Subject: Tap for small refrigerant cans

Hello,

We sell car accessories to people who top up their own air conditioning. They buy refrigerant in small disposable cans without a valve, and need a way to get it into the charging hose. Please design a reusable hand tool that clamps round the can, pierces its side and leads the contents to the hose.

It must fit refrigerant cans of 73, 66 and 63.5 mm diameter, and the 50.8 mm oil can. It should go on in one quick movement of one hand while the other holds the can, with no more than 200 N of hand force and as little lost gas as possible. It must then stay on by itself, and come off by hand.

Customers own two kinds of hose, so we need both connections: 7/16-20 UNF with a 45 degree flare, and 1/2-16 ACME. Both hoses have a pin in the nut that pushes a valve open. The connection that is not in use must stay tight.

A can holds 0.57 MPa at 25 °C and 1.4 MPa at 55 °C, and the tap must seal at both. People do connect to the high-pressure side by mistake; up to 2.25 MPa coming back must not reach the can.

It hangs on a card in the shop and lives in a glovebox. Closed, keep it within 250 mm long and 28 mm thick, and under 200 g.

This is a cheap product, and we expect to sell about 100,000 a year. Our maker is a plastics moulder who buys in metal parts. His moulds open straight, with one side core at most, and assembly is bench work with small presses.

Regards,
Purchasing, car accessories

**Design reasoning**

**What happens in the half second of piercing**

The hard part is the moment between the first hole and the seal. I expect a thin steel can to need about 200 N on a sharp point, and a rubber face must then press on the can harder than the gas does, so above 1.4 MPa on a hot day.

A yoke with a screw would give the force easily. But the point has to lead the rubber by about 4 mm, and an M8 screw with 1.25 mm pitch needs more than three turns for that, with gas escaping all the while. Two crossed levers do it in one squeeze, so I take pliers.

The needle's line passes 44.4 mm from the rivet. A pull near the ends of the handles acts about 95 mm from it, which gives 95 / 44.4 = 2.1. A full 200 N grip there puts about 430 N on the can, and 430 + 200 = 630 N on the rivet. These are my load cases.

Two full 20 mm levers laid on each other would be 40 mm thick, against 28 mm allowed. So each lever is cut to 10 mm at the rivet and widens again to a 20 mm jaw. Both jaws then lie in one plane, and the 12 mm thick handles crank back into it. One handle is a loop for four fingers, the other a straight bar for the palm.

**Four cans, two clicks**

The refrigerant cans differ by 9.5 mm. With one latch position the rubber would have to swallow most of that, which no gasket of sensible length can. A fine rack would stop anywhere, including many places where the can is pierced but not sealed. I use two teeth, 8.7° apart at 92 mm radius. That is 14 mm at the latch and 6.7 mm at the needle; the rubber and the spring of the levers take the remaining 2.8 mm. The outer tooth holds the 73 mm can, the inner one the other two. The cans' diameters, without decimals, are sunk into the arm where the hook comes to rest: 73 behind the outer tooth, and 66, 63 and 50 behind the inner one. At the first click these three still show.

The teeth stand on an arm of the loop handle that passes under the other handle, where a hook points down and catches 2 mm deep. A straight-opening mould can't free an undercut, so the catch faces are upright. They point at the rivet, so the hook lies flat on either tooth. With 250 N on the gasket the latch carries 250 × 44.4 / 92 = 120 N. Pushing the handles sideways past each other releases it.

The oil can is another 12.7 mm smaller, or 16° more closing, and the handles have only about 1° left after the inner tooth. So it gets a removable crescent, 15 mm thick, which makes the 50.8 mm can stand like a 66 mm one. It snaps over the rib on the pressing jaw's back with a 0.5 mm barb that slopes both ways, so a thumb can push it off.

**Needle, rubber and ball**

A needle open at its tip would vent from the first touch. Mine has a solid 60° point and two 1.5 mm side ports, whose front edges lie level with the free end of the gasket. The 4 mm spike fills the hole that it makes. Only when the can has pushed the rubber back do the ports open inside it.

The gasket is chloroprene, 11 mm across and 14.5 mm long, and stands 10 mm out of the jaw. The last 2 mm at its free end are only 9.5 mm across, so that nearly the same force presses on less rubber. Its 3.6 mm bore is stretched over the spike. I expect the cans to squeeze it by roughly 22 to 35%. Its cup in the jaw widens from 11.4 to about 13.5 mm, so that it can bulge.

Against backflow, a 3.5 mm rubber ball lies behind the needle and seals on a cone in the needle's rear end. Flow from the can lifts it by about 1 mm against a web, and two 1.3 mm holes beside the web's middle pass 2.65 mm². Each port takes a standard 5V1 valve core, which the hose's pin opens and its own spring shuts.

**Brass in plastic**

Zinc levers would be nearly five times as heavy as nylon ones and exceed 200 g by themselves. I choose PA6 with 30% glass, injection moulded. Solid 20 mm sections would sink and cool slowly, so both levers are cored from behind, with outer walls of 2 mm (needle lever) and 3 mm (pressing lever), 1.5 mm webs and a 3 mm skin. The inside of each neck, which the squeeze stretches, gets 4.5 mm. Draft is 1°.

The tee is CW617N brass, hot forged because the branch would waste much bar, then turned from its three ends. Screwed into plastic, it could turn out with the hose nut. Instead the needle lever is moulded round its stem, and the one side core forms the gasket's cup. An 8 mm groove in the 9.5 mm stem takes the thrust: 430 N on 20.6 mm² is 21 MPa. A knurl beyond the groove, called up by note and not drawn, takes the nut's torque. The tee is tilted by 2.5° so that the needle points at the can's axis.

The needle is 420 stainless, cold headed, drilled, hardened and ground, because it must pierce can after can. The gasket is compression moulded and parted at its back face, away from the sealing lip. The crescent is acetal, which springs over the rib without cracking; it is moulded with pockets from both sides, and a window frees the barb.

The pivot is a cold-headed shoulder rivet, 6.08 mm in 6.2 mm holes. In shear it carries 630 / 29 = 22 MPa. Its shoulder is 20.55 mm long for 20 mm of lever, so rolling the tail can't clamp the plastic. A bought disc spring fills the gap, presses the levers together with 125 N and helps to keep the hook down. The washer, ball and valve cores are bought too.

**Putting it together**

The finished tee goes into the mould, and the needle lever is moulded round it. From inside the jaw follow the ball, the needle and the gasket. A hollow punch presses on the step of the needle's plug and spares the point. The valve cores go in after moulding, to save their seals. Then the rivet goes through the needle lever, the pressing lever, disc spring and washer follow onto it, and the tail is rolled. The crescent snaps on last.

**Against the brief**

- Cans of 73, 66, 63.5 and 50.8 mm: each has a latch position; fit and piercing to be tested on real cans. The three smaller ones must go to the second click. At the first they may be pierced and not sealed, and escaping refrigerant freezes skin; so the arm shows each tooth's cans, and the card asks for gloves and goggles. That warns but doesn't prevent it: the outer tooth still needs a way to be put out of use for smaller cans.
- Hand force, 200 N: missed. I estimate 165 N at 95 mm from the rivet, but four fingers fill most of the loop and pull at its middle, about 66 mm out, where that becomes 165 × 95 / 66 = 237 N. Only a pull more than 78 mm out stays under the limit. The whole loop must sit 20 mm further out and the straight handle be as much longer, which gives 165 × 95 / 86 = 182 N. That is close, and small hands may not span the wider opening: force and reach must be tried on real cans, and both levers worked out for load cases about a fifth higher.
- One quick movement, little gas lost: to be tested. The point leads the rubber by 4 mm, so a slow squeeze leaks.
- Stays on, comes off by hand: to be tested. Friction holds the upright catch faces; I estimate 12 to 18 N sideways to release the unloaded hook.
- Sealing at 25 °C: on the 63.5 mm can, the worst, I estimate at least 132 N on the 58 mm² of the gasket's end, or 2.3 MPa against 0.57. Met on paper.
- Sealing at 55 °C: not shown. Warm, moist nylon relaxes, and on that can a gasket 11 mm wide to its end would keep only about 115 N on 82 mm², or 1.4 MPa against 1.4, with no reserve. The narrower end gives a little more and costs about 5% of the force, and 109 N on 58 mm² is 1.9 MPa. Rubber that bulges there spreads the force again: squeezed by 22%, the end grows to 58 / 0.78 = 74 mm², which leaves only 1.47 MPa. So the gasket needs a still narrower end or more squeeze, and tests on warm, moist levers must then show that it seals.
- Backflow at 2.25 MPa: the tee's thinnest wall, 0.45 mm at the flare's mouth, sees 2.25 × 5.3 / (2 × 0.45) = 13 MPa on average, which is little for brass. The springless ball is to be tested.
- Both threads: met, drawn 11.05 mm across with 20 turns per inch and a 45° cone, and 12.7 mm with 16. Opening by the hoses' pins and tightness of the unused port: to be tested.
- Length: met, about 220 mm latched, against 250. The longer handles take 20 of the spare 30 mm.
- Thickness: met, 24.8 mm over the rivet, against 28.
- Mass: met, 166 g against 200.
- Card and glovebox: a tie through the finger loop can hold it on the card. How latch, gasket and press fit bear a car's summer heat is to be tested.
- Moulds and bench assembly: met, with one side core in the needle lever's mould and none in the pressing lever's.
- Cheap at 100,000 a year: not costed; parts, moulds and assembly must be priced before release.

Two more weak spots are mine. A 200 N load on the very tip of the straight handle brings it to an estimated 105 MPa, near the strength of moist nylon. It could snap in the hand over a pierced can, so it needs a stronger section, worked out at its new length; 34 g are free for both. And the needle can't be renewed, because it is pressed into a tee that is moulded in. Please tell us how many cans one tool must pierce, so that point and gasket can be tested for that number.

The model that follows doesn't yet have the longer and stronger handles, the way to put the outer tooth out of use, or the gasket's narrower end or greater squeeze. They hold up its release: please order no production moulds before they are drawn and tried.

design.py (build123d, millimetres) builds the pieces and their assembly, and ends with product, the parts list, where each made piece names the folder of its shop programs. Its other words: bodies: what moves as one, the first standing still; joins: how the copies of a body hold; joints: a tree, each at 0 in the pose drawn; after: joints that move first; holds_by: the pair that keeps a setting, or hand, or load; flexible: thin and springy; stops: copies that meet at the end of a range; order: each copy with the way it comes from, and how far; show: about six seconds of the product at work; stands: false if it is held, hung or bolted down; set: formed after fitting; limbs: a latch, tab or flap that bends as part of its piece; yearly: how many are made in a year; spec: the ratings, loads, sizes and flows of such a product.

FILE: design.py
"""Side-piercing refrigerant can tap: two crossed levers press a can onto a hollow needle in a brass tee."""
import math

from build123d import *


# Both levers: origin on the rivet, handle along -Y, z = 0 in the middle of the jaws, where the levers bear on each other
JAW_Z, HANDLE_Z = 10, 6  # half widths, on the full side to bear a grip of 200 N
CRANK = (-32, -68)  # between these the handles come back into the jaws' plane
PARTING = 2  # so far behind each bearing face; the back ribs stand on it
DRAFT, EDGE_R, RIB_EDGE_R, RAMP_R = 1, 1.5, 1, 4
N_RIB_T, P_RIB_T = 5.5, 7.5
PIVOT_HOLE, PIVOT_BOSS = 6.2, 14
N_WALL, P_WALL, SKIN, WEB, CELL_R = 2, 3, 3, 1.5, 0.8  # the levers are cored from behind to mouldable walls
NECK_WALL, NECK_END = 4.5, 22  # on the inside of each jaw's neck, which the squeeze stretches
OPEN, TURN = 47, -12
SHUT, WIDEST = -49.7, 3  # from there until the tab meets the loop, and until the pressing lever's rib meets the lug

# Needle lever
N_CENTRE, N_IN, N_OUT, N_RIB, N_BOSS = Vector(4, 41.5), 34, 45.5, 48.5, 49
N_TIP = ((8.5, 80), (9, 90))
N_FLARE, N_NECK, N_RIB_END, BOSS_ANGLES = (15, 35), -51.5, 65, (17, 23)  # angles round the jaw; it flares inside and outside
SHOULDER, SHOULDER_ANGLE, ELBOW_X = (-18, 1.5), 35, -58.5
LOOP_X, LOOP_END, LOOP_R, LOOP_BAR, LOOP_WALL = (-60.5, -18.5), -119, 18.5, 6.5, 1.8
FINGER_X, FINGER_TOP = (-53.5, -28), (-25.5, -13)
FINGER_RESTS = ((-26, -49), (-28, -60), (-27, -72), (-29, -82), (-28, -94))
N_RAMP, N_RAMP_ANGLE, N_RAMP_FOOT = (18, 27), 58, 12  # from the bearing face down to the jaw's full width
N_WEBS, N_SPOKES = (-2, -14, -30, -46, -62, -78, -94), (-46, -28, 28, 47, 66)
N_SOLID = (((44, 42.5), 20, 13), ((39.5, 42.5), 7, 17), ((21, -1), 24, 26), ((-27, -38), 20, 48),  # (middle, width, height): stem, cup, neck, loop's root,
           ((-41, -18), 8, 14), ((-30, -9), 9, 10), ((-15, -8), 2, 12), ((-2, -8), 2, 12))  # lug, and cross webs against twisting
N_PINS = {5: [(9.5, 1.5), (17, 2), (23.5, 5), (29.5, 10), (-24.5, -17)], 4: [(13.5, -4.5), (-21.5, -24), (-20.5, -31), (-23, -57)],
          2.5: [(-41.5, -19), (-38, -18), (-32, -15), (-27.5, -11), (-21.5, -37.5), (-22, -44), (-22.5, -50.5)]}  # only holes of these diameters core those places
LUG, LUG_INSET = (7, 11, 5), 0.5  # the opening stop, under the loop's shoulder
MARKS, MARK_D, MARK_DEPTH = ((-19, -10), (-23, -82.5), (-52, -112)), 5.5, 0.3  # round marks in the face
SPRUE_D = 4  # the sprue is cut off flush in the first mark; the ejectors push on the cored back

# Latch: two teeth on an arm of the loop, one hook under the other handle. The outer tooth holds the 73 mm (2 7/8 in) can, the inner
# one the 66 and 63.5 mm (2 1/2 in) cans and the oil can. The levers spring open by 1.5 to 4 mm on a can, and keep the gasket loaded
LATCH_R, ARM_END, ARM_TOP, ARM_T, ARM_INSET = (85.5, 99), 9, -1.5, 4, 0.5
TEETH, HOOK = (-7.5, 1.2), -6  # the catch faces' angles: they point at the rivet, so the hook lies flat on either tooth
TOOTH_LAND, TOOTH_FOOT, TOOTH_TOP = 4, 6.5, 1.5
TAB_END, TAB_UNDER = -14, 2
HOOK_LAND, CATCH = 1.3, 2
RECESS_END, RECESS_PLAY = 14.5, 2
NUMBERS = {"73": (-0.6, -92.2), "66": (-14.9, -87.2), "63": (-14.9, -91), "50": (-14.9, -94.8)}  # each tooth's cans, where the hook comes to rest
DIGIT, DIGIT_PITCH, STROKE = (1.5, 2.8), 2.2, 0.4
DIGIT_BARS = {"0": "abcdef", "3": "abcdg", "5": "acdfg", "6": "acdefg", "7": "abc"}  # clockwise from the top, g in the middle

# Pressing lever
P_CENTRE, P_IN, P_OUT, P_RIB = Vector(2.5, 45.5), 33, 43.5, 46.5
P_TIP, P_MIDDLE, P_NECK, P_RIB_END = 94, 169, 213, 121  # angles round the jaw
CRADLE_R, CRADLE_ANGLES = 73 / 2, (98, 245)
CRADLE = P_CENTRE + Vector(P_IN - CRADLE_R, 0).rotate(Axis.Z, P_MIDDLE)
P_RAMP, P_RAMP_FOOT = (22, 32.5), 8  # from the bearing face up to the jaw's full width
HANDLE_X, HUMP_X, TAPER_Y, KNEE_Y = (0.5, 17), 14, -48, -100
TIP_ANGLE, TIP_LENGTH, TIP_R = 31, 19, 8.5
P_WEBS, P_SPOKES = (0, -14, -30, -46, -62, -116), (118, 138, 158, 180)
P_SOLID = (((-20, 19.5), 32, 22), ((10, -1), 11, 12), ((0, -92), 60, 24))  # in the neck, beside the rivet, round the latch
P_PINS = {4: [(8.5, 0), (-32.5, 27), (-22, 12)], 3: [(-29.5, 21.5), (-26, 16.5)], 2: [(-17, 10.5)]}

# Adapter for the 2 in oil can: origin at the pressing jaw's centre, +X toward its middle
ADAPTER_TOP, ADAPTER_WALL, ADAPTER_PLAY = 4, 2, 0.3
CRESCENT_T, CRESCENT_ANGLE, HORN, HORN_R = 15, 45, (6.5, 24), 3  # with it the 50.8 mm can stands as far out as a 66 mm one
POCKET_ANGLE, POCKET_DEPTH, ADAPTER_RIB = 21, 11, 2
FLANGE_IN, FLANGE_ANGLE, FLANGE_TOP = P_RIB + ADAPTER_PLAY, 28, 2
FLOOR_T, BARB, BARB_ANGLE, WINDOW = 2, 0.5, 7, 1.5
BARB_Z = (-2.5, -1, -0.5, 1.5)  # foot, land and head: it slopes both ways, so a thumb on the crescent pushes the adapter off
KEY = (2.5, 12.5, 2.5)  # stands in a pocket of the jaw, so that the adapter can't slip round it

# Tee: origin where its axes cross, +X away from the jaw, +Y along the branch
TEE_AT, TEE_TILT = Vector(68, 41.5), -2.5  # tilted, so that the needle points at the can's axis
RUN_D, BRANCH_D, CROTCH_R = 10, 9.5, 1
COLLAR_D, COLLAR_X = 11, (-16.5, -13.5)
ACME_D, ACME_PITCH, ACME_DEPTH, ACME_ROOT, ACME_ANGLE = 12.7, 25.4 / 16, 0.95, 0.6, 29  # 1/2-16 ACME-2G port for an R134a hose
ACME_X, NOSE_D, NOSE_CHAMFER, RUN_END = (12, 21.5), 9.5, 1, 25
FLARE_D, FLARE_PITCH, FLARE_DEPTH, FLARE_ROOT, FLARE_ANGLE = 11.05, 25.4 / 20, 0.75, 0.25, 60  # 1/4 SAE flare port, 7/16-20 UNF-2A, 45 degree cone
FLARE_Y, FLARE_NOSE_D, FLARE_TIP_D, BRANCH_END = (13.5, 23), 9.2, 6.2, 25.5
STEM_D, GROOVE_D, GROOVE_W, GROOVE_X = 9.5, 8, 2, -23.5  # the groove takes the thrust, and a knurl beyond it the hose nut's torque
CORE_D, CORE_PITCH, CORE_THREAD, CORE_DRILL = 5.3, 25.4 / 36, 7.8, 4.6  # 5V1 valve core chamber in both ports
CORE_CONE, BORE_D, BORE_END, DRILL_POINT = (9, 11.4), 3.9, -12.5, 0.18  # its 17 degree seat and the passage
SEAT_D, SEAT_L, SEAT_LEAD, CHAMBER_D, CHAMBER_L = 5, 5, 0.3, 4, 3.5  # for the needle's plug and the check ball
BYPASS_D, BYPASS_AT = 1.3, 1.15  # two holes beside the web that stops the ball

# the side ports lie inside the gasket, and open into the can only after it has met the rubber and pushed it back
NEEDLE_D, NEEDLE_BORE, NEEDLE_PROUD, POINT_ANGLE, POINT_D, PORT_D = 4, 2, 4, 60, 0.2, 1.5
NEEDLE_PRESS, NEEDLE_LEAD = 0.04, (0.15, 0.5)  # tight in any H8 seat; a hollow punch presses it in by the plug's step
BALL_D, BALL_SINK = 3.5, 3.4  # the check ball is rubber, and seals on the cone in the plug's end
GASKET_D, GASKET_L, GASKET_BORE, GASKET_EDGE = 11, 14.5, 3.6, 0.5
GASKET_END = 9.5, 2  # diameter and length of the free end, narrower to press harder on the can
CUP_D, CUP_L, CUP_FLARE = 11.4, 4.5, 13  # the gasket's cup in the jaw widens to let it bulge
STEM_END = N_CENTRE.X + N_IN + CUP_L - TEE_AT.X
NEEDLE_L, PORT_AT = SEAT_L + GASKET_L + NEEDLE_PROUD, SEAT_L + GASKET_L - PORT_D / 2
BORE_L = PORT_AT + NEEDLE_BORE / 2
BALL_SEAT = (BALL_D * math.sqrt(2) - BALL_SINK) / 2
BALL_LIFT = CHAMBER_L - BALL_SEAT - BALL_D / 2

# Valve core: depths from the mouth of its port
CORE_TOP, CORE_L, CORE_BORE, PIN_D, PIN_HEAD, PIN_STROKE = 2.8, 17, 2.4, 1, 0.6, 2

# Shoulder rivet: origin under the head
HEAD_D, HEAD_H, HEAD_RIM = 10.5, 2.2, 0.5
SHANK_D, TAIL_D, TAIL_BORE, TAIL_DEPTH = PIVOT_HOLE - 0.12, 4.2, 2.6, 1
WASHER_BORE, WASHER_D, WASHER_T, CURL_D, CURL_H = 4.3, 12, 1, 6.4, 1
DISC_BORE, DISC_D, DISC_T, DISC_FREE, DISC_GAP = 6.2, 12.5, 0.35, 0.8, 0.55  # a disc spring keeps the levers together and the hook down
GRIP = 2 * JAW_Z + DISC_GAP


def polar(centre, radius, angle):
    return Vector(centre) + Vector(radius, 0).rotate(Axis.Z, angle)


def toward_x(start, angle, x):
    """Where the line from start, at that angle, reaches x."""
    start = Vector(start)
    return Vector(x, start.Y + (x - start.X) * math.tan(math.radians(angle)))


def round_corners(sketch, *corners):
    for place, radius in corners:
        fillet(sketch.vertices().sort_by_distance(Vector(place))[0], radius)


def turned(points, axis=Axis.X, angle=360):
    """A profile in XY, or (r, z) for the Z axis, turned evenly to both sides."""
    with BuildPart() as solid:
        with BuildSketch(Plane.XZ.rotated((0, 0, -angle / 2)) if axis == Axis.Z else Plane.XY):
            with BuildLine():
                Polyline(points, close=True)
            make_face()
        revolve(axis=axis, revolution_arc=angle)
    return solid.part


def drafted(plan, z, length, way):
    """The plan, drawn from height z up (way 1) or down (-1), with draft."""
    with BuildPart() as prism:
        extrude(Pos(Z=z) * plan, length, dir=(0, 0, way))
        draft(faces().filter_by(Plane.XY, reverse=True), Plane.XY.offset(z), way * DRAFT)
    return prism.part


def side_view(points, radii, plane=Plane.YZ):
    """All that lies under this line, seen from the side."""
    with BuildPart() as under:
        with BuildSketch(plane):
            with BuildLine():
                line = FilletPolyline((130, points[0][1]), *points, (-140, points[-1][1]), radius=radii)
                Polyline(line @ 1, (-140, -30), (130, -30), line @ 0)
            make_face()
        extrude(amount=140, both=True)
    return under.part


def crank(z0, z1, *ramp):
    """A lever's face from the jaw down to the handle."""
    return side_view([*ramp, (CRANK[0], z0), (CRANK[1], z1)], [RAMP_R, P_RAMP_FOOT][:len(ramp)] + [100, 100])


def rim(part):
    """The edges where upright walls meet the faces above and below."""
    walls = part.faces().filter_by(lambda f: abs(f.normal_at().Z) < 0.05)
    upright = set(walls.edges())
    return part.faces().filter_by(lambda f: f not in walls).edges().filter_by(lambda e: e in upright)


def lever_body(plan, face, back, side, rib, rib_t):
    """The plan drafted both ways from the parting, trimmed to its face and back and rounded, with its back rib."""
    with BuildPart() as body:
        for way in (1, -1):
            add(drafted(plan, side * PARTING, 2 * JAW_Z, way))
        add(face, mode=Mode.INTERSECT)
        add(back, mode=Mode.SUBTRACT)
        fillet(rim(body.part), EDGE_R)
        with BuildPart():
            add(drafted(rib, side * PARTING, rib_t, side))
            fillet(edges().group_by(Axis.Z)[-1 if side > 0 else 0], RIB_EDGE_R)
        Cylinder(PIVOT_HOLE / 2, 3 * JAW_Z, mode=Mode.SUBTRACT)
    return body.part


def cells(plan, face, wall, centre, inside, spokes, webs, solid, pins, hole=None):
    """The pockets and holes that core a lever from behind, between its walls and webs, up to one skin under its face."""
    with BuildSketch() as neck:
        with Locations(centre):
            Circle(inside + NECK_WALL + CELL_R)
        split(bisect_by=Plane.XZ.offset(-NECK_END))
    with BuildPart() as pockets:
        with BuildSketch() as room:
            offset(plan, -wall - CELL_R)
            if hole:
                offset(hole, LOOP_WALL + CELL_R, mode=Mode.SUBTRACT)
            add(neck.sketch, mode=Mode.SUBTRACT)
            for middle, width, height in solid:
                with Locations(middle):
                    Rectangle(width + 2 * CELL_R, height + 2 * CELL_R, mode=Mode.SUBTRACT)
            Circle(PIVOT_BOSS / 2 + CELL_R, mode=Mode.SUBTRACT)
            with Locations([(0, y) for y in webs]):
                Rectangle(140, WEB + 2 * CELL_R, mode=Mode.SUBTRACT)
            with Locations([Pos(polar(centre, 40, a)) * Rot(Z=a) for a in spokes]):
                Rectangle(20, WEB + 2 * CELL_R, mode=Mode.SUBTRACT)
        for cell in room.faces().filter_by(lambda f: f.area > 4):
            add(drafted(Face(cell.outer_wire().offset_2d(CELL_R)), -JAW_Z, 2 * JAW_Z, 1))
        for across, places in pins.items():
            with Locations(places):
                Cone(across / 2, across / 2 - 2 * JAW_Z * math.tan(math.radians(DRAFT)), 2 * JAW_Z)
        add(Pos(Z=-SKIN) * face, mode=Mode.INTERSECT)
        fillet(rim(pockets.part).filter_by(lambda e: e.center().Z > -JAW_Z + 1), CELL_R / 2)
    return pockets.part


def needle_plan():
    neck = polar(N_CENTRE, N_OUT, N_NECK)
    throat, elbow = toward_x(neck, N_NECK + 90, LOOP_X[1]), toward_x(SHOULDER, SHOULDER_ANGLE, ELBOW_X)
    with BuildSketch() as plan:
        with BuildLine():
            inside = CenterArc(N_CENTRE, N_IN, -90, 90 + N_FLARE[0])
            TangentArc(inside @ 1, N_TIP[0], tangent=inside % 1)
            Line(*N_TIP)
            upper = CenterArc(N_CENTRE, N_OUT, BOSS_ANGLES[1], N_FLARE[1] - BOSS_ANGLES[1])
            TangentArc(upper @ 1, N_TIP[1], tangent=upper % 1)
            boss = CenterArc(N_CENTRE, N_BOSS, -BOSS_ANGLES[0], 2 * BOSS_ANGLES[0])
            lower = CenterArc(N_CENTRE, N_OUT, N_NECK, -BOSS_ANGLES[1] - N_NECK)
            steps = Line(upper @ 0, boss @ 1), Line(boss @ 0, lower @ 1)
            FilletPolyline(neck, throat, (LOOP_X[1], LOOP_END), (LOOP_X[0], LOOP_END), elbow, SHOULDER, (0, (inside @ 0).Y), inside @ 0,
                           radius=[30, LOOP_R + 4.5, LOOP_R, 12, 15, 15])
        make_face()
        round_corners(plan, *((p, 2) for p in N_TIP), *((step @ t, 4) for step in steps for t in (0, 1)))
    return plan.face()


def finger_hole():
    radius = (FINGER_X[1] - FINGER_X[0]) / 2
    elbow = toward_x(FINGER_TOP, SHOULDER_ANGLE, ELBOW_X + LOOP_BAR)
    with BuildSketch() as hole:
        with BuildLine():
            end = CenterArc((FINGER_X[0] + radius, LOOP_END + LOOP_BAR + radius), radius, 180, 180)
            FilletPolyline(end @ 0, end @ 0 + (0, 5), elbow, FINGER_TOP, *FINGER_RESTS, end @ 1, radius=[100, 22, 6.5] + [35] * len(FINGER_RESTS))
        make_face()
    return hole.face()


def back_rib(centre, jaw, rib, tip, neck, x):
    """Round the back of a jaw from the angle tip to the angle neck, then straight on to the handle at x."""
    with BuildSketch() as plan:
        with BuildLine():
            outer = CenterArc(centre, rib, neck, tip - neck)
            inner = CenterArc(centre, jaw - 2, neck, tip - neck + math.copysign(6, tip - neck))
            Line(outer @ 1, inner @ 1)
            Polyline(outer @ 0, *(toward_x(arc @ 0, neck + 90, x) for arc in (outer, inner)), inner @ 0)
        make_face()
        round_corners(plan, (outer @ 1, 4))
    return plan.face()


def catch_x(angle):
    return sum(LATCH_R) / 2 * math.sin(math.radians(angle))


def catch(ramp, angle, keep):
    """A tooth or the hook: its ramp, seen from the end of the handles, and an upright face that points at the rivet."""
    past = catch_x(angle) + (-2 if keep == Keep.TOP else 2)
    with BuildPart() as barb:
        with BuildSketch(Plane.XZ.offset(LATCH_R[0] - 5)):
            Polygon(*ramp, (past, ramp[-1][1]), (past, ramp[0][1]), align=None)
        extrude(amount=LATCH_R[1] - LATCH_R[0] + 10)
        split(bisect_by=Plane.YZ.rotated((0, 0, angle)), keep=keep)
    return barb.part


def arm_plan(inset):
    root = LOOP_X[1] - 2
    with BuildSketch() as plan:
        Circle(LATCH_R[1] - inset)
        Circle(LATCH_R[0] + inset, mode=Mode.SUBTRACT)
        with Locations((root, 0)):
            Rectangle(ARM_END - root, 2 * LATCH_R[1], align=(Align.MIN, Align.MAX), mode=Mode.INTERSECT)
        fillet(vertices().group_by(Axis.X)[-1], 2)
    return plan.face()


def latch_arm():
    """An arc about the rivet, with two slightly wider teeth whose upright faces look toward the loop."""
    teeth = [catch([(catch_x(a) + TOOTH_FOOT, ARM_TOP), (catch_x(a) + TOOTH_LAND, TOOTH_TOP)], a, Keep.TOP) for a in TEETH]
    band = drafted(arm_plan(0), ARM_TOP, TOOTH_TOP - ARM_TOP, 1)
    with BuildPart() as arm:
        add(drafted(arm_plan(ARM_INSET), ARM_TOP, ARM_T, -1))
        fillet(edges().group_by(Axis.Z)[0].sort_by(Axis.X)[1:], 1)
        add([tooth & band for tooth in teeth])
    return arm.part


def can_numbers():
    """The cans' diameters, to be sunk into the top of the latch arm."""
    x, y = (DIGIT[0] - STROKE) / 2, (DIGIT[1] - STROKE) / 2
    flat, upright = (DIGIT[0], STROKE), (STROKE, y + STROKE)
    bars = {"a": (0, y, flat), "b": (x, y / 2, upright), "c": (x, -y / 2, upright), "d": (0, -y, flat),
            "e": (-x, -y / 2, upright), "f": (-x, y / 2, upright), "g": (0, 0, flat)}
    with BuildPart() as numbers:
        with BuildSketch(Plane.XY.offset(ARM_TOP - MARK_DEPTH)):
            for number, place in NUMBERS.items():
                for digit, side in zip(number, (-1, 1)):
                    for bar in DIGIT_BARS[digit]:
                        across, up, size = bars[bar]
                        with Locations((place[0] + side * DIGIT_PITCH / 2 + across, place[1] + up)):
                            Rectangle(*size)
        extrude(amount=2 * MARK_DEPTH)
    return numbers.part


def stop_lug(plan):
    """Its upright face lies along the pressing lever's back rib when the tool is wide open."""
    with BuildSketch() as foot:
        offset(plan, -LUG_INSET)
        with Locations(Rot(Z=OPEN + WIDEST) * Pos(polar(P_CENTRE, P_RIB, P_NECK)) * Rot(Z=P_NECK)):
            Rectangle(*LUG[:2], align=(Align.MIN, Align.CENTER), mode=Mode.INTERSECT)
    return drafted(foot.face(), PARTING, PARTING + LUG[2], -1)


def gasket_cup():
    depth = CUP_L + 3
    return TEE_PLACE * turned([(STEM_END, 0), (STEM_END, CUP_D / 2), (STEM_END - depth, CUP_D / 2 + depth * math.tan(math.radians(CUP_FLARE))), (STEM_END - depth, 0)])


def make_needle_lever():
    plan, hole, face = needle_plan(), finger_hole(), crank(JAW_Z, HANDLE_Z)
    ramp = side_view([(N_RAMP[1], -JAW_Z), (N_RAMP[0], 0)], [RAMP_R, N_RAMP_FOOT], Plane.XZ.rotated((0, 0, N_RAMP_ANGLE)))
    rib = back_rib(N_CENTRE, N_OUT, N_RIB, N_RIB_END, N_NECK, LOOP_X[1] - 1)
    body = lever_body((plan - hole).face(), face, ramp & crank(0, -HANDLE_Z), 1, rib, N_RIB_T)
    arm, lug = latch_arm(), stop_lug((plan - hole).face())
    pockets = cells(plan, face, N_WALL, N_CENTRE, N_IN, N_SPOKES, N_WEBS, N_SOLID, N_PINS, hole)
    stem = TEE_PLACE * turned([(STEM_END, 0), *stem_profile(), (COLLAR_X[1], 0)])
    with BuildPart() as lever:
        add([body, arm, lug])
        add([pockets, stem, gasket_cup(), can_numbers()], mode=Mode.SUBTRACT)
        with Locations([(x, y, JAW_Z if y > CRANK[0] else HANDLE_Z) for x, y in MARKS]):
            Cylinder(MARK_D / 2, 2 * MARK_DEPTH, mode=Mode.SUBTRACT)
        with Locations((*MARKS[0], JAW_Z - MARK_DEPTH)):
            Cylinder(SPRUE_D / 2, 2 * MARK_DEPTH)
    return lever.part

def pressing_plan():
    neck, throat = polar(P_CENTRE, P_OUT, P_NECK), polar(CRADLE, CRADLE_R, CRADLE_ANGLES[1])
    heel, hollow = toward_x(neck, P_NECK + 90, HANDLE_X[0]), toward_x(throat, CRADLE_ANGLES[1] + 90, 0)
    knee = Vector(HANDLE_X[1], KNEE_Y)
    tab = [(HANDLE_X[0], -LATCH_R[0]), (TAB_END, -LATCH_R[0]), (TAB_END, -LATCH_R[1]), (HANDLE_X[0], -LATCH_R[1])]
    with BuildSketch() as plan:
        with BuildLine():
            inside = CenterArc(CRADLE, CRADLE_R, CRADLE_ANGLES[0], CRADLE_ANGLES[1] - CRADLE_ANGLES[0])
            outside = CenterArc(P_CENTRE, P_OUT, P_TIP, P_NECK - P_TIP)
            Line(inside @ 0, outside @ 0)
            tip = JernArc(polar(knee, TIP_LENGTH, TIP_ANGLE - 90), polar((0, 0), 1, TIP_ANGLE - 90), TIP_R, -180)
            FilletPolyline(throat, hollow, (HUMP_X, hollow.Y), (HANDLE_X[1], TAPER_Y), knee, tip @ 0, radius=[4, 11.5, 100, 10])
            FilletPolyline(neck, heel, *tab, toward_x(tip @ 1, TIP_ANGLE - 90, HANDLE_X[0]), tip @ 1, radius=[4, 4, 2.5, 2.5, 3.5, 6])
        make_face()
        round_corners(plan, (inside @ 0, 2), (outside @ 0, 2))
    return plan.face()


def latch_recess():
    """The room under the handle and its tab that the latch arm passes through; it leaves the hook standing."""
    hook = catch([(TAB_END, TAB_UNDER), (catch_x(HOOK) - HOOK_LAND, TOOTH_TOP - CATCH)], HOOK, Keep.BOTTOM)
    with BuildPart() as recess:
        with BuildSketch(Plane.XY.offset(-JAW_Z)):
            with Locations((RECESS_END, -sum(LATCH_R) / 2)):
                Rectangle(RECESS_END - TAB_END + 5, LATCH_R[1] - LATCH_R[0] + 2 * RECESS_PLAY, align=(Align.MAX, Align.CENTER))
        extrude(amount=JAW_Z + TAB_UNDER, taper=DRAFT)
        add(hook, mode=Mode.SUBTRACT)
    return recess.part


def make_pressing_lever():
    plan, face = pressing_plan(), crank(0, HANDLE_Z, (P_RAMP[1], JAW_Z), (P_RAMP[0], 0))
    rib = back_rib(P_CENTRE, P_OUT, P_RIB, P_RIB_END, P_NECK, HANDLE_X[0] + 1.5)
    body = lever_body(plan, face, crank(-JAW_Z, -HANDLE_Z), -1, rib, P_RIB_T)
    cuts = [cells(plan, face, P_WALL, CRADLE, CRADLE_R, P_SPOKES, P_WEBS, P_SOLID, P_PINS), latch_recess()]
    with BuildPart() as lever:
        add(body)
        add(cuts, mode=Mode.SUBTRACT)
    return lever.part


def barb_window():
    """The room under the adapter's barb, through its floor."""
    bottom = -JAW_Z - FLOOR_T
    return turned([(FLANGE_IN - WINDOW - 0.6, bottom), (FLANGE_IN + 0.3, bottom), (FLANGE_IN + 0.1, BARB_Z[0]), (P_RIB - BARB, BARB_Z[1]),
                   (FLANGE_IN - WINDOW, BARB_Z[1])], Axis.Z, 2 * BARB_ANGLE + 1)

def make_adapter():
    bottom = -JAW_Z - FLOOR_T
    horns = [(HORN[0], side * HORN[1]) for side in (1, -1)]
    with BuildSketch() as crescent:
        with BuildLine():
            arc = CenterArc((P_IN - CRADLE_R, 0), CRADLE_R, -CRESCENT_ANGLE, 2 * CRESCENT_ANGLE)
            cradle = ThreePointArc(horns[0], (P_IN - CRESCENT_T, 0), horns[1])
            Line(arc @ 1, horns[0])
            Line(arc @ 0, horns[1])
        make_face()
        fillet(vertices(), HORN_R)
    with BuildSketch() as pockets:
        offset(crescent.sketch, -ADAPTER_WALL)
        with Locations([Pos(cradle.arc_center) * Rot(Z=k * POCKET_ANGLE) for k in (-1, 0, 1)]):
            Rectangle(100, ADAPTER_RIB, mode=Mode.SUBTRACT)
        fillet(vertices().filter_by(lambda v: abs(v.Y) < HORN[1] - 7), CELL_R)
    with BuildSketch() as floor:
        with BuildLine():
            edge = CenterArc((0, 0), FLANGE_IN + ADAPTER_WALL, -FLANGE_ANGLE, 2 * FLANGE_ANGLE)
            Polyline(edge @ 0, (0, 0), edge @ 1)
        make_face()
        Circle(P_IN - 1, mode=Mode.SUBTRACT)
    flange = (floor.sketch - Circle(FLANGE_IN)).face()
    with BuildPart() as adapter:
        add(drafted(crescent.face(), -JAW_Z, JAW_Z + ADAPTER_TOP, 1))
        add(drafted(flange, -JAW_Z, JAW_Z + FLANGE_TOP, 1))
        add([drafted(plan.face(), -JAW_Z, FLOOR_T, -1) for plan in (crescent, floor)])
        for pocket in pockets.faces():  # from both sides, up to a web
            add(drafted(pocket, ADAPTER_TOP, POCKET_DEPTH, -1), mode=Mode.SUBTRACT)
            add(drafted(pocket, bottom, ADAPTER_TOP - bottom - POCKET_DEPTH - ADAPTER_RIB, 1), mode=Mode.SUBTRACT)
        # the barb rides on and off over the jaw's rib
        add(turned(list(zip((FLANGE_IN + 1, P_RIB - BARB, P_RIB - BARB, FLANGE_IN + 1), (BARB_Z[0], BARB_Z[0], *BARB_Z[2:]))), Axis.Z, 2 * BARB_ANGLE))
        add(barb_window(), mode=Mode.SUBTRACT)
        with Locations(((P_IN + P_OUT) / 2 - 0.2, 0, -JAW_Z)):
            Box(*KEY, align=(Align.CENTER, Align.CENTER, Align.MIN))
    return adapter.part


def stem_profile():
    """(x, r) of the tee from its end in the jaw to the collar."""
    stem, root = STEM_D / 2, GROOVE_D / 2
    return [(STEM_END, stem), (GROOVE_X, stem), (GROOVE_X, root), (GROOVE_X + GROOVE_W, root), (GROOVE_X + GROOVE_W, stem),
            (COLLAR_X[0], stem), (COLLAR_X[0], COLLAR_D / 2), (COLLAR_X[1], COLLAR_D / 2)]


def acme_profile():
    crest, nose = ACME_D / 2, NOSE_D / 2
    return [(ACME_X[0], RUN_D / 2), (ACME_X[0] + crest - RUN_D / 2, crest), (ACME_X[1] - 1, crest), (ACME_X[1], crest - 1), (ACME_X[1], nose),
            (RUN_END - NOSE_CHAMFER, nose), (RUN_END, nose - NOSE_CHAMFER)]


def flare_profile():
    crest, nose, tip = FLARE_D / 2, FLARE_NOSE_D / 2, FLARE_TIP_D / 2
    return [(FLARE_Y[0], BRANCH_D / 2), (FLARE_Y[0] + crest - BRANCH_D / 2, crest), (FLARE_Y[1] - crest + nose, crest), (FLARE_Y[1], nose),
            (BRANCH_END - nose + tip, nose), (BRANCH_END, tip)]


def port_bore(mouth, end):
    """A valve core's chamber, and the passage behind it."""
    steps = [(0, 0), (0, CORE_D), (CORE_THREAD, CORE_D), (CORE_THREAD, CORE_DRILL), (CORE_CONE[0], CORE_DRILL), (CORE_CONE[1], BORE_D),
             (mouth - end, BORE_D), (mouth - end + DRILL_POINT * BORE_D, 0)]
    return turned([(mouth - depth, d / 2) for depth, d in steps])


def thread_grooves(across, pitch, depth, flat, angle, span):
    """A port's thread along X, turn by turn."""
    root, high = across / 2 - depth, depth + 0.08
    wide = flat / 2 + high * math.tan(math.radians(angle / 2))
    with BuildPart() as groove:
        with BuildLine() as path:
            Helix(pitch, pitch, root)
        with BuildSketch(Plane.XZ):
            Polygon((root, -flat / 2), (root + high, -wide), (root + high, wide), (root, flat / 2), align=None)
        sweep(path=path.line, is_frenet=True)
    return [Pos(X=span[0] + turn * pitch) * Rot(Y=90) * groove.part for turn in range(-1, round((span[1] - span[0]) / pitch) + 1)]


def tee_body():
    with BuildPart() as body:
        add(turned([(STEM_END, 0), *stem_profile(), (COLLAR_X[1] + 0.5, RUN_D / 2), *acme_profile(), (RUN_END, 0)]))
        add(turned([(0, 0), (0, BRANCH_D / 2), *flare_profile(), (BRANCH_END, 0)]), rotation=(0, 0, 90))
        fillet(edges().filter_by(GeomType.BSPLINE), CROTCH_R)
    return body.part


def make_tee():
    acme = thread_grooves(ACME_D, ACME_PITCH, ACME_DEPTH, ACME_ROOT, ACME_ANGLE, ACME_X)
    flare = thread_grooves(FLARE_D, FLARE_PITCH, FLARE_DEPTH, FLARE_ROOT, FLARE_ANGLE, FLARE_Y)
    seat = STEM_END + SEAT_L
    with BuildPart() as tee:
        add(tee_body())
        for groove in acme + [Rot(Z=90) * turn for turn in flare]:
            add(groove, mode=Mode.SUBTRACT)
        add(port_bore(RUN_END, BORE_END), mode=Mode.SUBTRACT)
        add(port_bore(BRANCH_END, 0), rotation=(0, 0, 90), mode=Mode.SUBTRACT)
        add(turned([(STEM_END, 0), (STEM_END, SEAT_D / 2 + SEAT_LEAD), (STEM_END + SEAT_LEAD, SEAT_D / 2), (seat, SEAT_D / 2), (seat, CHAMBER_D / 2),
                    (seat + CHAMBER_L, CHAMBER_D / 2), (seat + CHAMBER_L, 0)]), mode=Mode.SUBTRACT)
        with BuildSketch(Plane.YZ.offset(seat)):
            with GridLocations(2 * BYPASS_AT, 0, 2, 1):
                Circle(BYPASS_D / 2)
        extrude(amount=BORE_END - seat + 1, mode=Mode.SUBTRACT)
    return tee.part


def needle_profile():
    """(x, r) from the plug's end to the point."""
    plug, spike = (SEAT_D + NEEDLE_PRESS) / 2, NEEDLE_D / 2
    return [(0, plug - NEEDLE_LEAD[0]), (-NEEDLE_LEAD[1], plug), (-SEAT_L, plug), (-SEAT_L, spike),
            ((spike - POINT_D / 2) / math.tan(math.radians(POINT_ANGLE / 2)) - NEEDLE_L, spike), (-NEEDLE_L, POINT_D / 2)]


def make_needle():
    """Origin at the plug's end, the point toward -X."""
    bore, sink = NEEDLE_BORE / 2, BALL_SINK / 2
    with BuildPart() as needle:
        add(turned([*needle_profile(), (-NEEDLE_L, 0), (-BORE_L - 0.3 * NEEDLE_BORE, 0), (-BORE_L, bore), (bore - sink, bore), (0, sink)]))
        with Locations((-PORT_AT, 0, 0)):
            Cylinder(PORT_D / 2, 2 * NEEDLE_D, mode=Mode.SUBTRACT)
    return needle.part


def make_gasket():
    with BuildPart() as gasket:
        Cylinder(GASKET_D / 2, GASKET_L - GASKET_END[1], align=(Align.CENTER, Align.CENTER, Align.MIN))
        Cylinder(GASKET_END[0] / 2, GASKET_L, align=(Align.CENTER, Align.CENTER, Align.MIN))
        fillet(edges().sort_by(Axis.Z)[-1], GASKET_EDGE)
        Hole(GASKET_BORE / 2)
        chamfer(edges().filter_by(GeomType.CIRCLE).group_by(Axis.Z)[0].sort_by(SortBy.RADIUS)[0], GASKET_EDGE)  # leads it over the point
    return gasket.part


def make_valve_core():
    """Origin at the port's mouth, +X outward."""
    barrel, seal = CORE_DRILL / 2 - 0.15, BORE_D / 2
    with BuildPart() as core:
        add(turned([(-CORE_TOP, CORE_BORE / 2), (-CORE_TOP, CORE_D / 2), (1 - CORE_THREAD, CORE_D / 2), (1 - CORE_THREAD, barrel),
                    (-CORE_CONE[0], barrel), (-CORE_CONE[0], CORE_DRILL / 2), (-CORE_CONE[1], seal), (-CORE_CONE[1], seal - 0.25),
                    (-CORE_L, seal - 0.25), (-CORE_L, CORE_BORE / 2)]))
        with Locations((-CORE_TOP - 0.5, 0, 0)):  # the bridge that guides the pin
            Box(1, CORE_D - 1, PIN_D + 0.4)
            Cylinder(PIN_D / 2 + 0.03, 1, rotation=(0, 90, 0), mode=Mode.SUBTRACT)
    return core.part


def make_valve_pin():
    stem, poppet = PIN_D / 2, CORE_BORE / 2 + 0.25
    return turned([(0, 0), (0, stem + 0.25), (-PIN_HEAD, stem + 0.25), (-PIN_HEAD, stem), (-CORE_L, stem), (-CORE_L, poppet),
                   (-CORE_L - 1.5, poppet), (-CORE_L - 2.5, 0)])


def make_rivet():
    """As set: the hollow tail is rolled over the washer."""
    under = -GRIP - WASHER_T
    with BuildPart() as rivet:
        with BuildSketch(Plane.XZ) as half:
            with BuildLine():
                dome = TangentArc((0, HEAD_H), (HEAD_D / 2, HEAD_RIM), tangent=(1, 0))
                Polyline(dome @ 1, (HEAD_D / 2, 0), (SHANK_D / 2, 0), (SHANK_D / 2, -GRIP), (TAIL_D / 2, -GRIP), (TAIL_D / 2, under), (CURL_D / 2, under),
                         (CURL_D / 2, under - CURL_H), (TAIL_BORE / 2, under - CURL_H), (TAIL_BORE / 2, under + TAIL_DEPTH), (0, under + TAIL_DEPTH + 0.5), dome @ 0)
            make_face()
            round_corners(half, ((CURL_D / 2, under - CURL_H), 0.8), ((TAIL_BORE / 2, under - CURL_H), 0.9))
        revolve(axis=Axis.Z)
    return rivet.part


def make_washer():
    with BuildPart() as washer:
        Cylinder(WASHER_D / 2, WASHER_T, align=(Align.CENTER, Align.CENTER, Align.MIN))
        Hole(WASHER_BORE / 2)
    return washer.part


def make_disc_spring():
    """At its free height: its bore's edge on the washer, its rim drawn into the lever that it presses."""
    return turned([(DISC_BORE / 2, 0), (DISC_D / 2, DISC_FREE - DISC_T), (DISC_D / 2, DISC_FREE), (DISC_BORE / 2, DISC_T)], Axis.Z)


TEE_PLACE = Pos(TEE_AT) * Rot(Z=TEE_TILT)
UPPER = Pos(Z=GRIP - JAW_Z + WASHER_T + CURL_H) * Rot(Z=TURN)
LOWER = UPPER * Rot(Z=OPEN)
TEE = UPPER * TEE_PLACE
PORTS = TEE * Pos(X=RUN_END), TEE * Rot(Z=90) * Pos(X=BRANCH_END)
SEAT = TEE * Pos(X=STEM_END + SEAT_L)

if __name__ == "__main__":
    core, pin = make_valve_core(), make_valve_pin()
    assembly = Compound(children=[
        UPPER * make_needle_lever(),  # Needle lever-1
        LOWER * make_pressing_lever(),  # Pressing lever-1
        LOWER * Pos(P_CENTRE) * Rot(Z=P_MIDDLE) * make_adapter(),  # Adapter-1
        TEE * make_tee(),  # Tee-1
        SEAT * make_needle(),  # Needle-1
        TEE * Pos(X=STEM_END) * Rot(Y=-90) * make_gasket(),  # Gasket-1
        SEAT * Pos(X=BALL_SEAT) * Sphere(BALL_D / 2),  # Check ball-1
        *[port * core for port in PORTS],  # Valve core
        *[port * pin for port in PORTS],  # Valve pin
        UPPER * Pos(Z=JAW_Z) * make_rivet(),  # Rivet-1
        UPPER * Pos(Z=JAW_Z - GRIP) * make_disc_spring(),  # Disc spring-1
        UPPER * Pos(Z=JAW_Z - GRIP - WASHER_T) * make_washer(),  # Washer-1
    ])


def point(place, *at):
    return list((place * Pos(*at)).position)


def way(place, *along):
    return list((place * Pos(*along)).position - place.position)


GREEN, CORE = "#05a334 plastic", "valve core 5V1, short, for refrigerants"
FLEX_ROOT, SPRUNG, RELAXED = -25, {"handle": 1.3, "loop": 1}, {"handle": 0, "loop": 0}  # sprung, the hook clears the teeth
VALVES = list(zip((1, 2), ("acme", "flare"), PORTS))
INLET = point(SEAT, -PORT_AT, 0, 0)
product = {
    "name": "Refrigerant can tap, plier type",
    "yearly": 100000,
    "pieces": {
        "Needle lever": {"folder": "needle_lever", "material": "PA6-GF30", "finish": GREEN},
        "Pressing lever": {"folder": "pressing_lever", "material": "PA6-GF30", "finish": GREEN},
        "Adapter": {"folder": "adapter", "material": "acetal (POM)", "finish": "#f1eee6 plastic"},
        "Tee": {"folder": "tee", "material": "brass CW617N", "finish": "brass"},
        "Needle": {"folder": "needle", "material": "stainless steel 420", "finish": "stainless steel"},
        "Gasket": {"folder": "gasket", "material": "rubber CR", "finish": "black rubber"},
        "Rivet": {"folder": "rivet", "material": "cold-heading steel C10C", "finish": "nickel", "set": True},
        "Disc spring": {"bought": "disc spring DIN 2093 C 12.5, 6.2 x 12.5 x 0.35, 0.8 high when free, 125 N at 0.55", "material": "stainless spring steel 301",
                        "finish": "stainless steel", "flexible": True},
        "Washer": {"bought": "large washer ISO 7093-1, 4.3 x 12 x 1", "material": "mild steel S235", "finish": "zinc steel"},
        "Check ball": {"bought": "ground rubber valve ball 3.5 mm, HNBR 90 Shore A", "material": "rubber NBR", "finish": "black rubber"},
        "Valve core": {"bought": CORE, "material": "brass", "finish": "brass", "grams": 0.6,
                       "threads": [{"male": True, "d": CORE_D, "pitch": CORE_PITCH, "from": [-CORE_TOP, 0, 0], "to": [1 - CORE_THREAD, 0, 0]}]},
        "Valve pin": {"bought": CORE, "material": "brass", "finish": "brass", "grams": 0.2},
    },
    "bodies": {"needle lever": ["Needle lever-1"], "pressing lever": ["Pressing lever-1", "Adapter-1"], "ball": ["Check ball-1"],
               "acme pin": ["Valve pin-1"], "flare pin": ["Valve pin-2"]},
    "joins": [["Needle lever-1", "Tee-1", "overmould"], ["Needle-1", "Tee-1", "press"], ["Gasket-1", "Needle-1", "press"],
              ["Rivet-1", "Washer-1", "stake"], ["Adapter-1", "Pressing lever-1", "snap"]],
    "joints": [
        {"name": "squeeze", "type": "hinge", "on": "needle lever", "moves": "pressing lever", "at": point(UPPER, 0, 0, 0), "axis": [0, 0, 1],
         "range": [SHUT, WIDEST], "after": SPRUNG, "holds_by": ["Pressing lever-1", "Needle lever-1"]},  # hook behind tooth
        {"name": "check", "type": "slide", "on": "needle lever", "moves": "ball", "at": point(SEAT, BALL_SEAT, 0, 0), "axis": way(TEE, 1, 0, 0),
         "range": [0, BALL_LIFT], "holds_by": "load"},  # the ball is free in its chamber, and the flow centres it on its seat
        # each core's own spring holds its pin shut until a hose pushes it in
        *[{"name": f"{name} valve", "type": "slide", "on": "needle lever", "moves": f"{name} pin", "at": point(port, 0, 0, 0), "axis": way(port, -1, 0, 0),
           "range": [0, PIN_STROKE], "holds_by": [f"Valve pin-{k}", f"Valve core-{k}"]} for k, name, port in VALVES],
    ],
    # about 15 N sideways lift the hook over the teeth: the levers bend and twist from the rivet on, and the pressing one rocks on the disc spring
    "limbs": [{"name": "handle", "of": "Pressing lever-1", "box": [[-20, -135, -11], [35, FLEX_ROOT, 11]], "at": [sum(HANDLE_X) / 2, FLEX_ROOT, -JAW_Z / 2],
               "axis": [-1, 0, 0], "range": [0, SPRUNG["handle"]]},
              {"name": "loop", "of": "Needle lever-1", "box": [[-65, -135, -11], [15, FLEX_ROOT, 11]], "at": [sum(LOOP_X) / 2, FLEX_ROOT, JAW_Z / 2],
               "axis": [1, 0, 0], "range": [0, SPRUNG["loop"]]}],
    "stops": [*[{"joint": "squeeze", "at": at, "between": ["Pressing lever-1", "Needle lever-1"]} for at in (SHUT, WIDEST)],
              {"joint": "check", "at": 0, "between": ["Check ball-1", "Needle-1"]},
              {"joint": "check", "at": BALL_LIFT, "between": ["Check ball-1", "Tee-1"]},
              *[{"joint": f"{name} valve", "at": at, "between": [f"Valve pin-{k}", f"Valve core-{k}"]}
                for k, name, _ in VALVES for at in (0, PIN_STROKE)]],
    "order": [
        {"put": ["Tee-1"]},
        {"put": ["Needle lever-1"], "from": way(TEE, -1, 0, 0), "travel": 20},
        *[{"put": [copy], "from": way(TEE, -1, 0, 0), "travel": 25} for copy in ("Check ball-1", "Needle-1", "Gasket-1")],
        *[{"put": [f"Valve core-{k}", f"Valve pin-{k}"], "from": way(port, 1, 0, 0), "travel": 25} for k, _, port in VALVES],
        {"put": ["Rivet-1"], "from": [0, 0, 1], "travel": 30},
        {"put": ["Pressing lever-1"], "from": [0, 0, -1], "travel": 30},
        *[{"put": [copy], "from": [0, 0, -1], "travel": 10} for copy in ("Disc spring-1", "Washer-1")],
        {"put": ["Adapter-1"], "from": [0, 0, -1], "travel": 25},
    ],
    "show": [{"move": {"squeeze": -33}, "seconds": 1}, {"move": {"squeeze": -34, **SPRUNG}, "seconds": 0.2},
             {"move": {"squeeze": -40.1}, "seconds": 0.4}, {"move": RELAXED, "seconds": 0.2},  # first tooth
             {"move": SPRUNG, "seconds": 0.2}, {"move": {"squeeze": -48.8}, "seconds": 0.4}, {"move": RELAXED, "seconds": 0.2},  # second tooth
             {"move": {"acme valve": PIN_STROKE, "check": BALL_LIFT}, "seconds": 0.7}, {"move": {"acme valve": 0, "check": 0}, "seconds": 0.7},
             {"move": SPRUNG, "seconds": 0.3}, {"move": {"squeeze": -30}, "seconds": 0.6}, {"move": {"squeeze": 0, **RELAXED}, "seconds": 1}],

    "spec": {"grams": 166, "mates": [["Tee-1", "7/16-20 UNF"], ["Tee-1", "1/2-16 ACME"]],
             "loads": [{"joint": "squeeze", "newtons": 200}, {"in": "Tee-1", "bar": 22.5}],
             "flows": [*[{"of": "refrigerant R134a", "bar": 14, "in": INLET, "out": point(port, -1.5, 0, 1.5),
                          "open": {"check": BALL_LIFT, f"{name} valve": PIN_STROKE}, "shut": {"check": BALL_LIFT, f"{name} valve": 0}} for _, name, port in VALVES],
                       {"of": "refrigerant R134a", "bar": 22.5, "in": point(PORTS[0], -1.5, 0, 1.5), "out": INLET,  # backflow
                        "open": {"check": BALL_LIFT, "acme valve": PIN_STROKE}, "shut": {"check": 0, "acme valve": PIN_STROKE}}]},
    "stands": False,
}
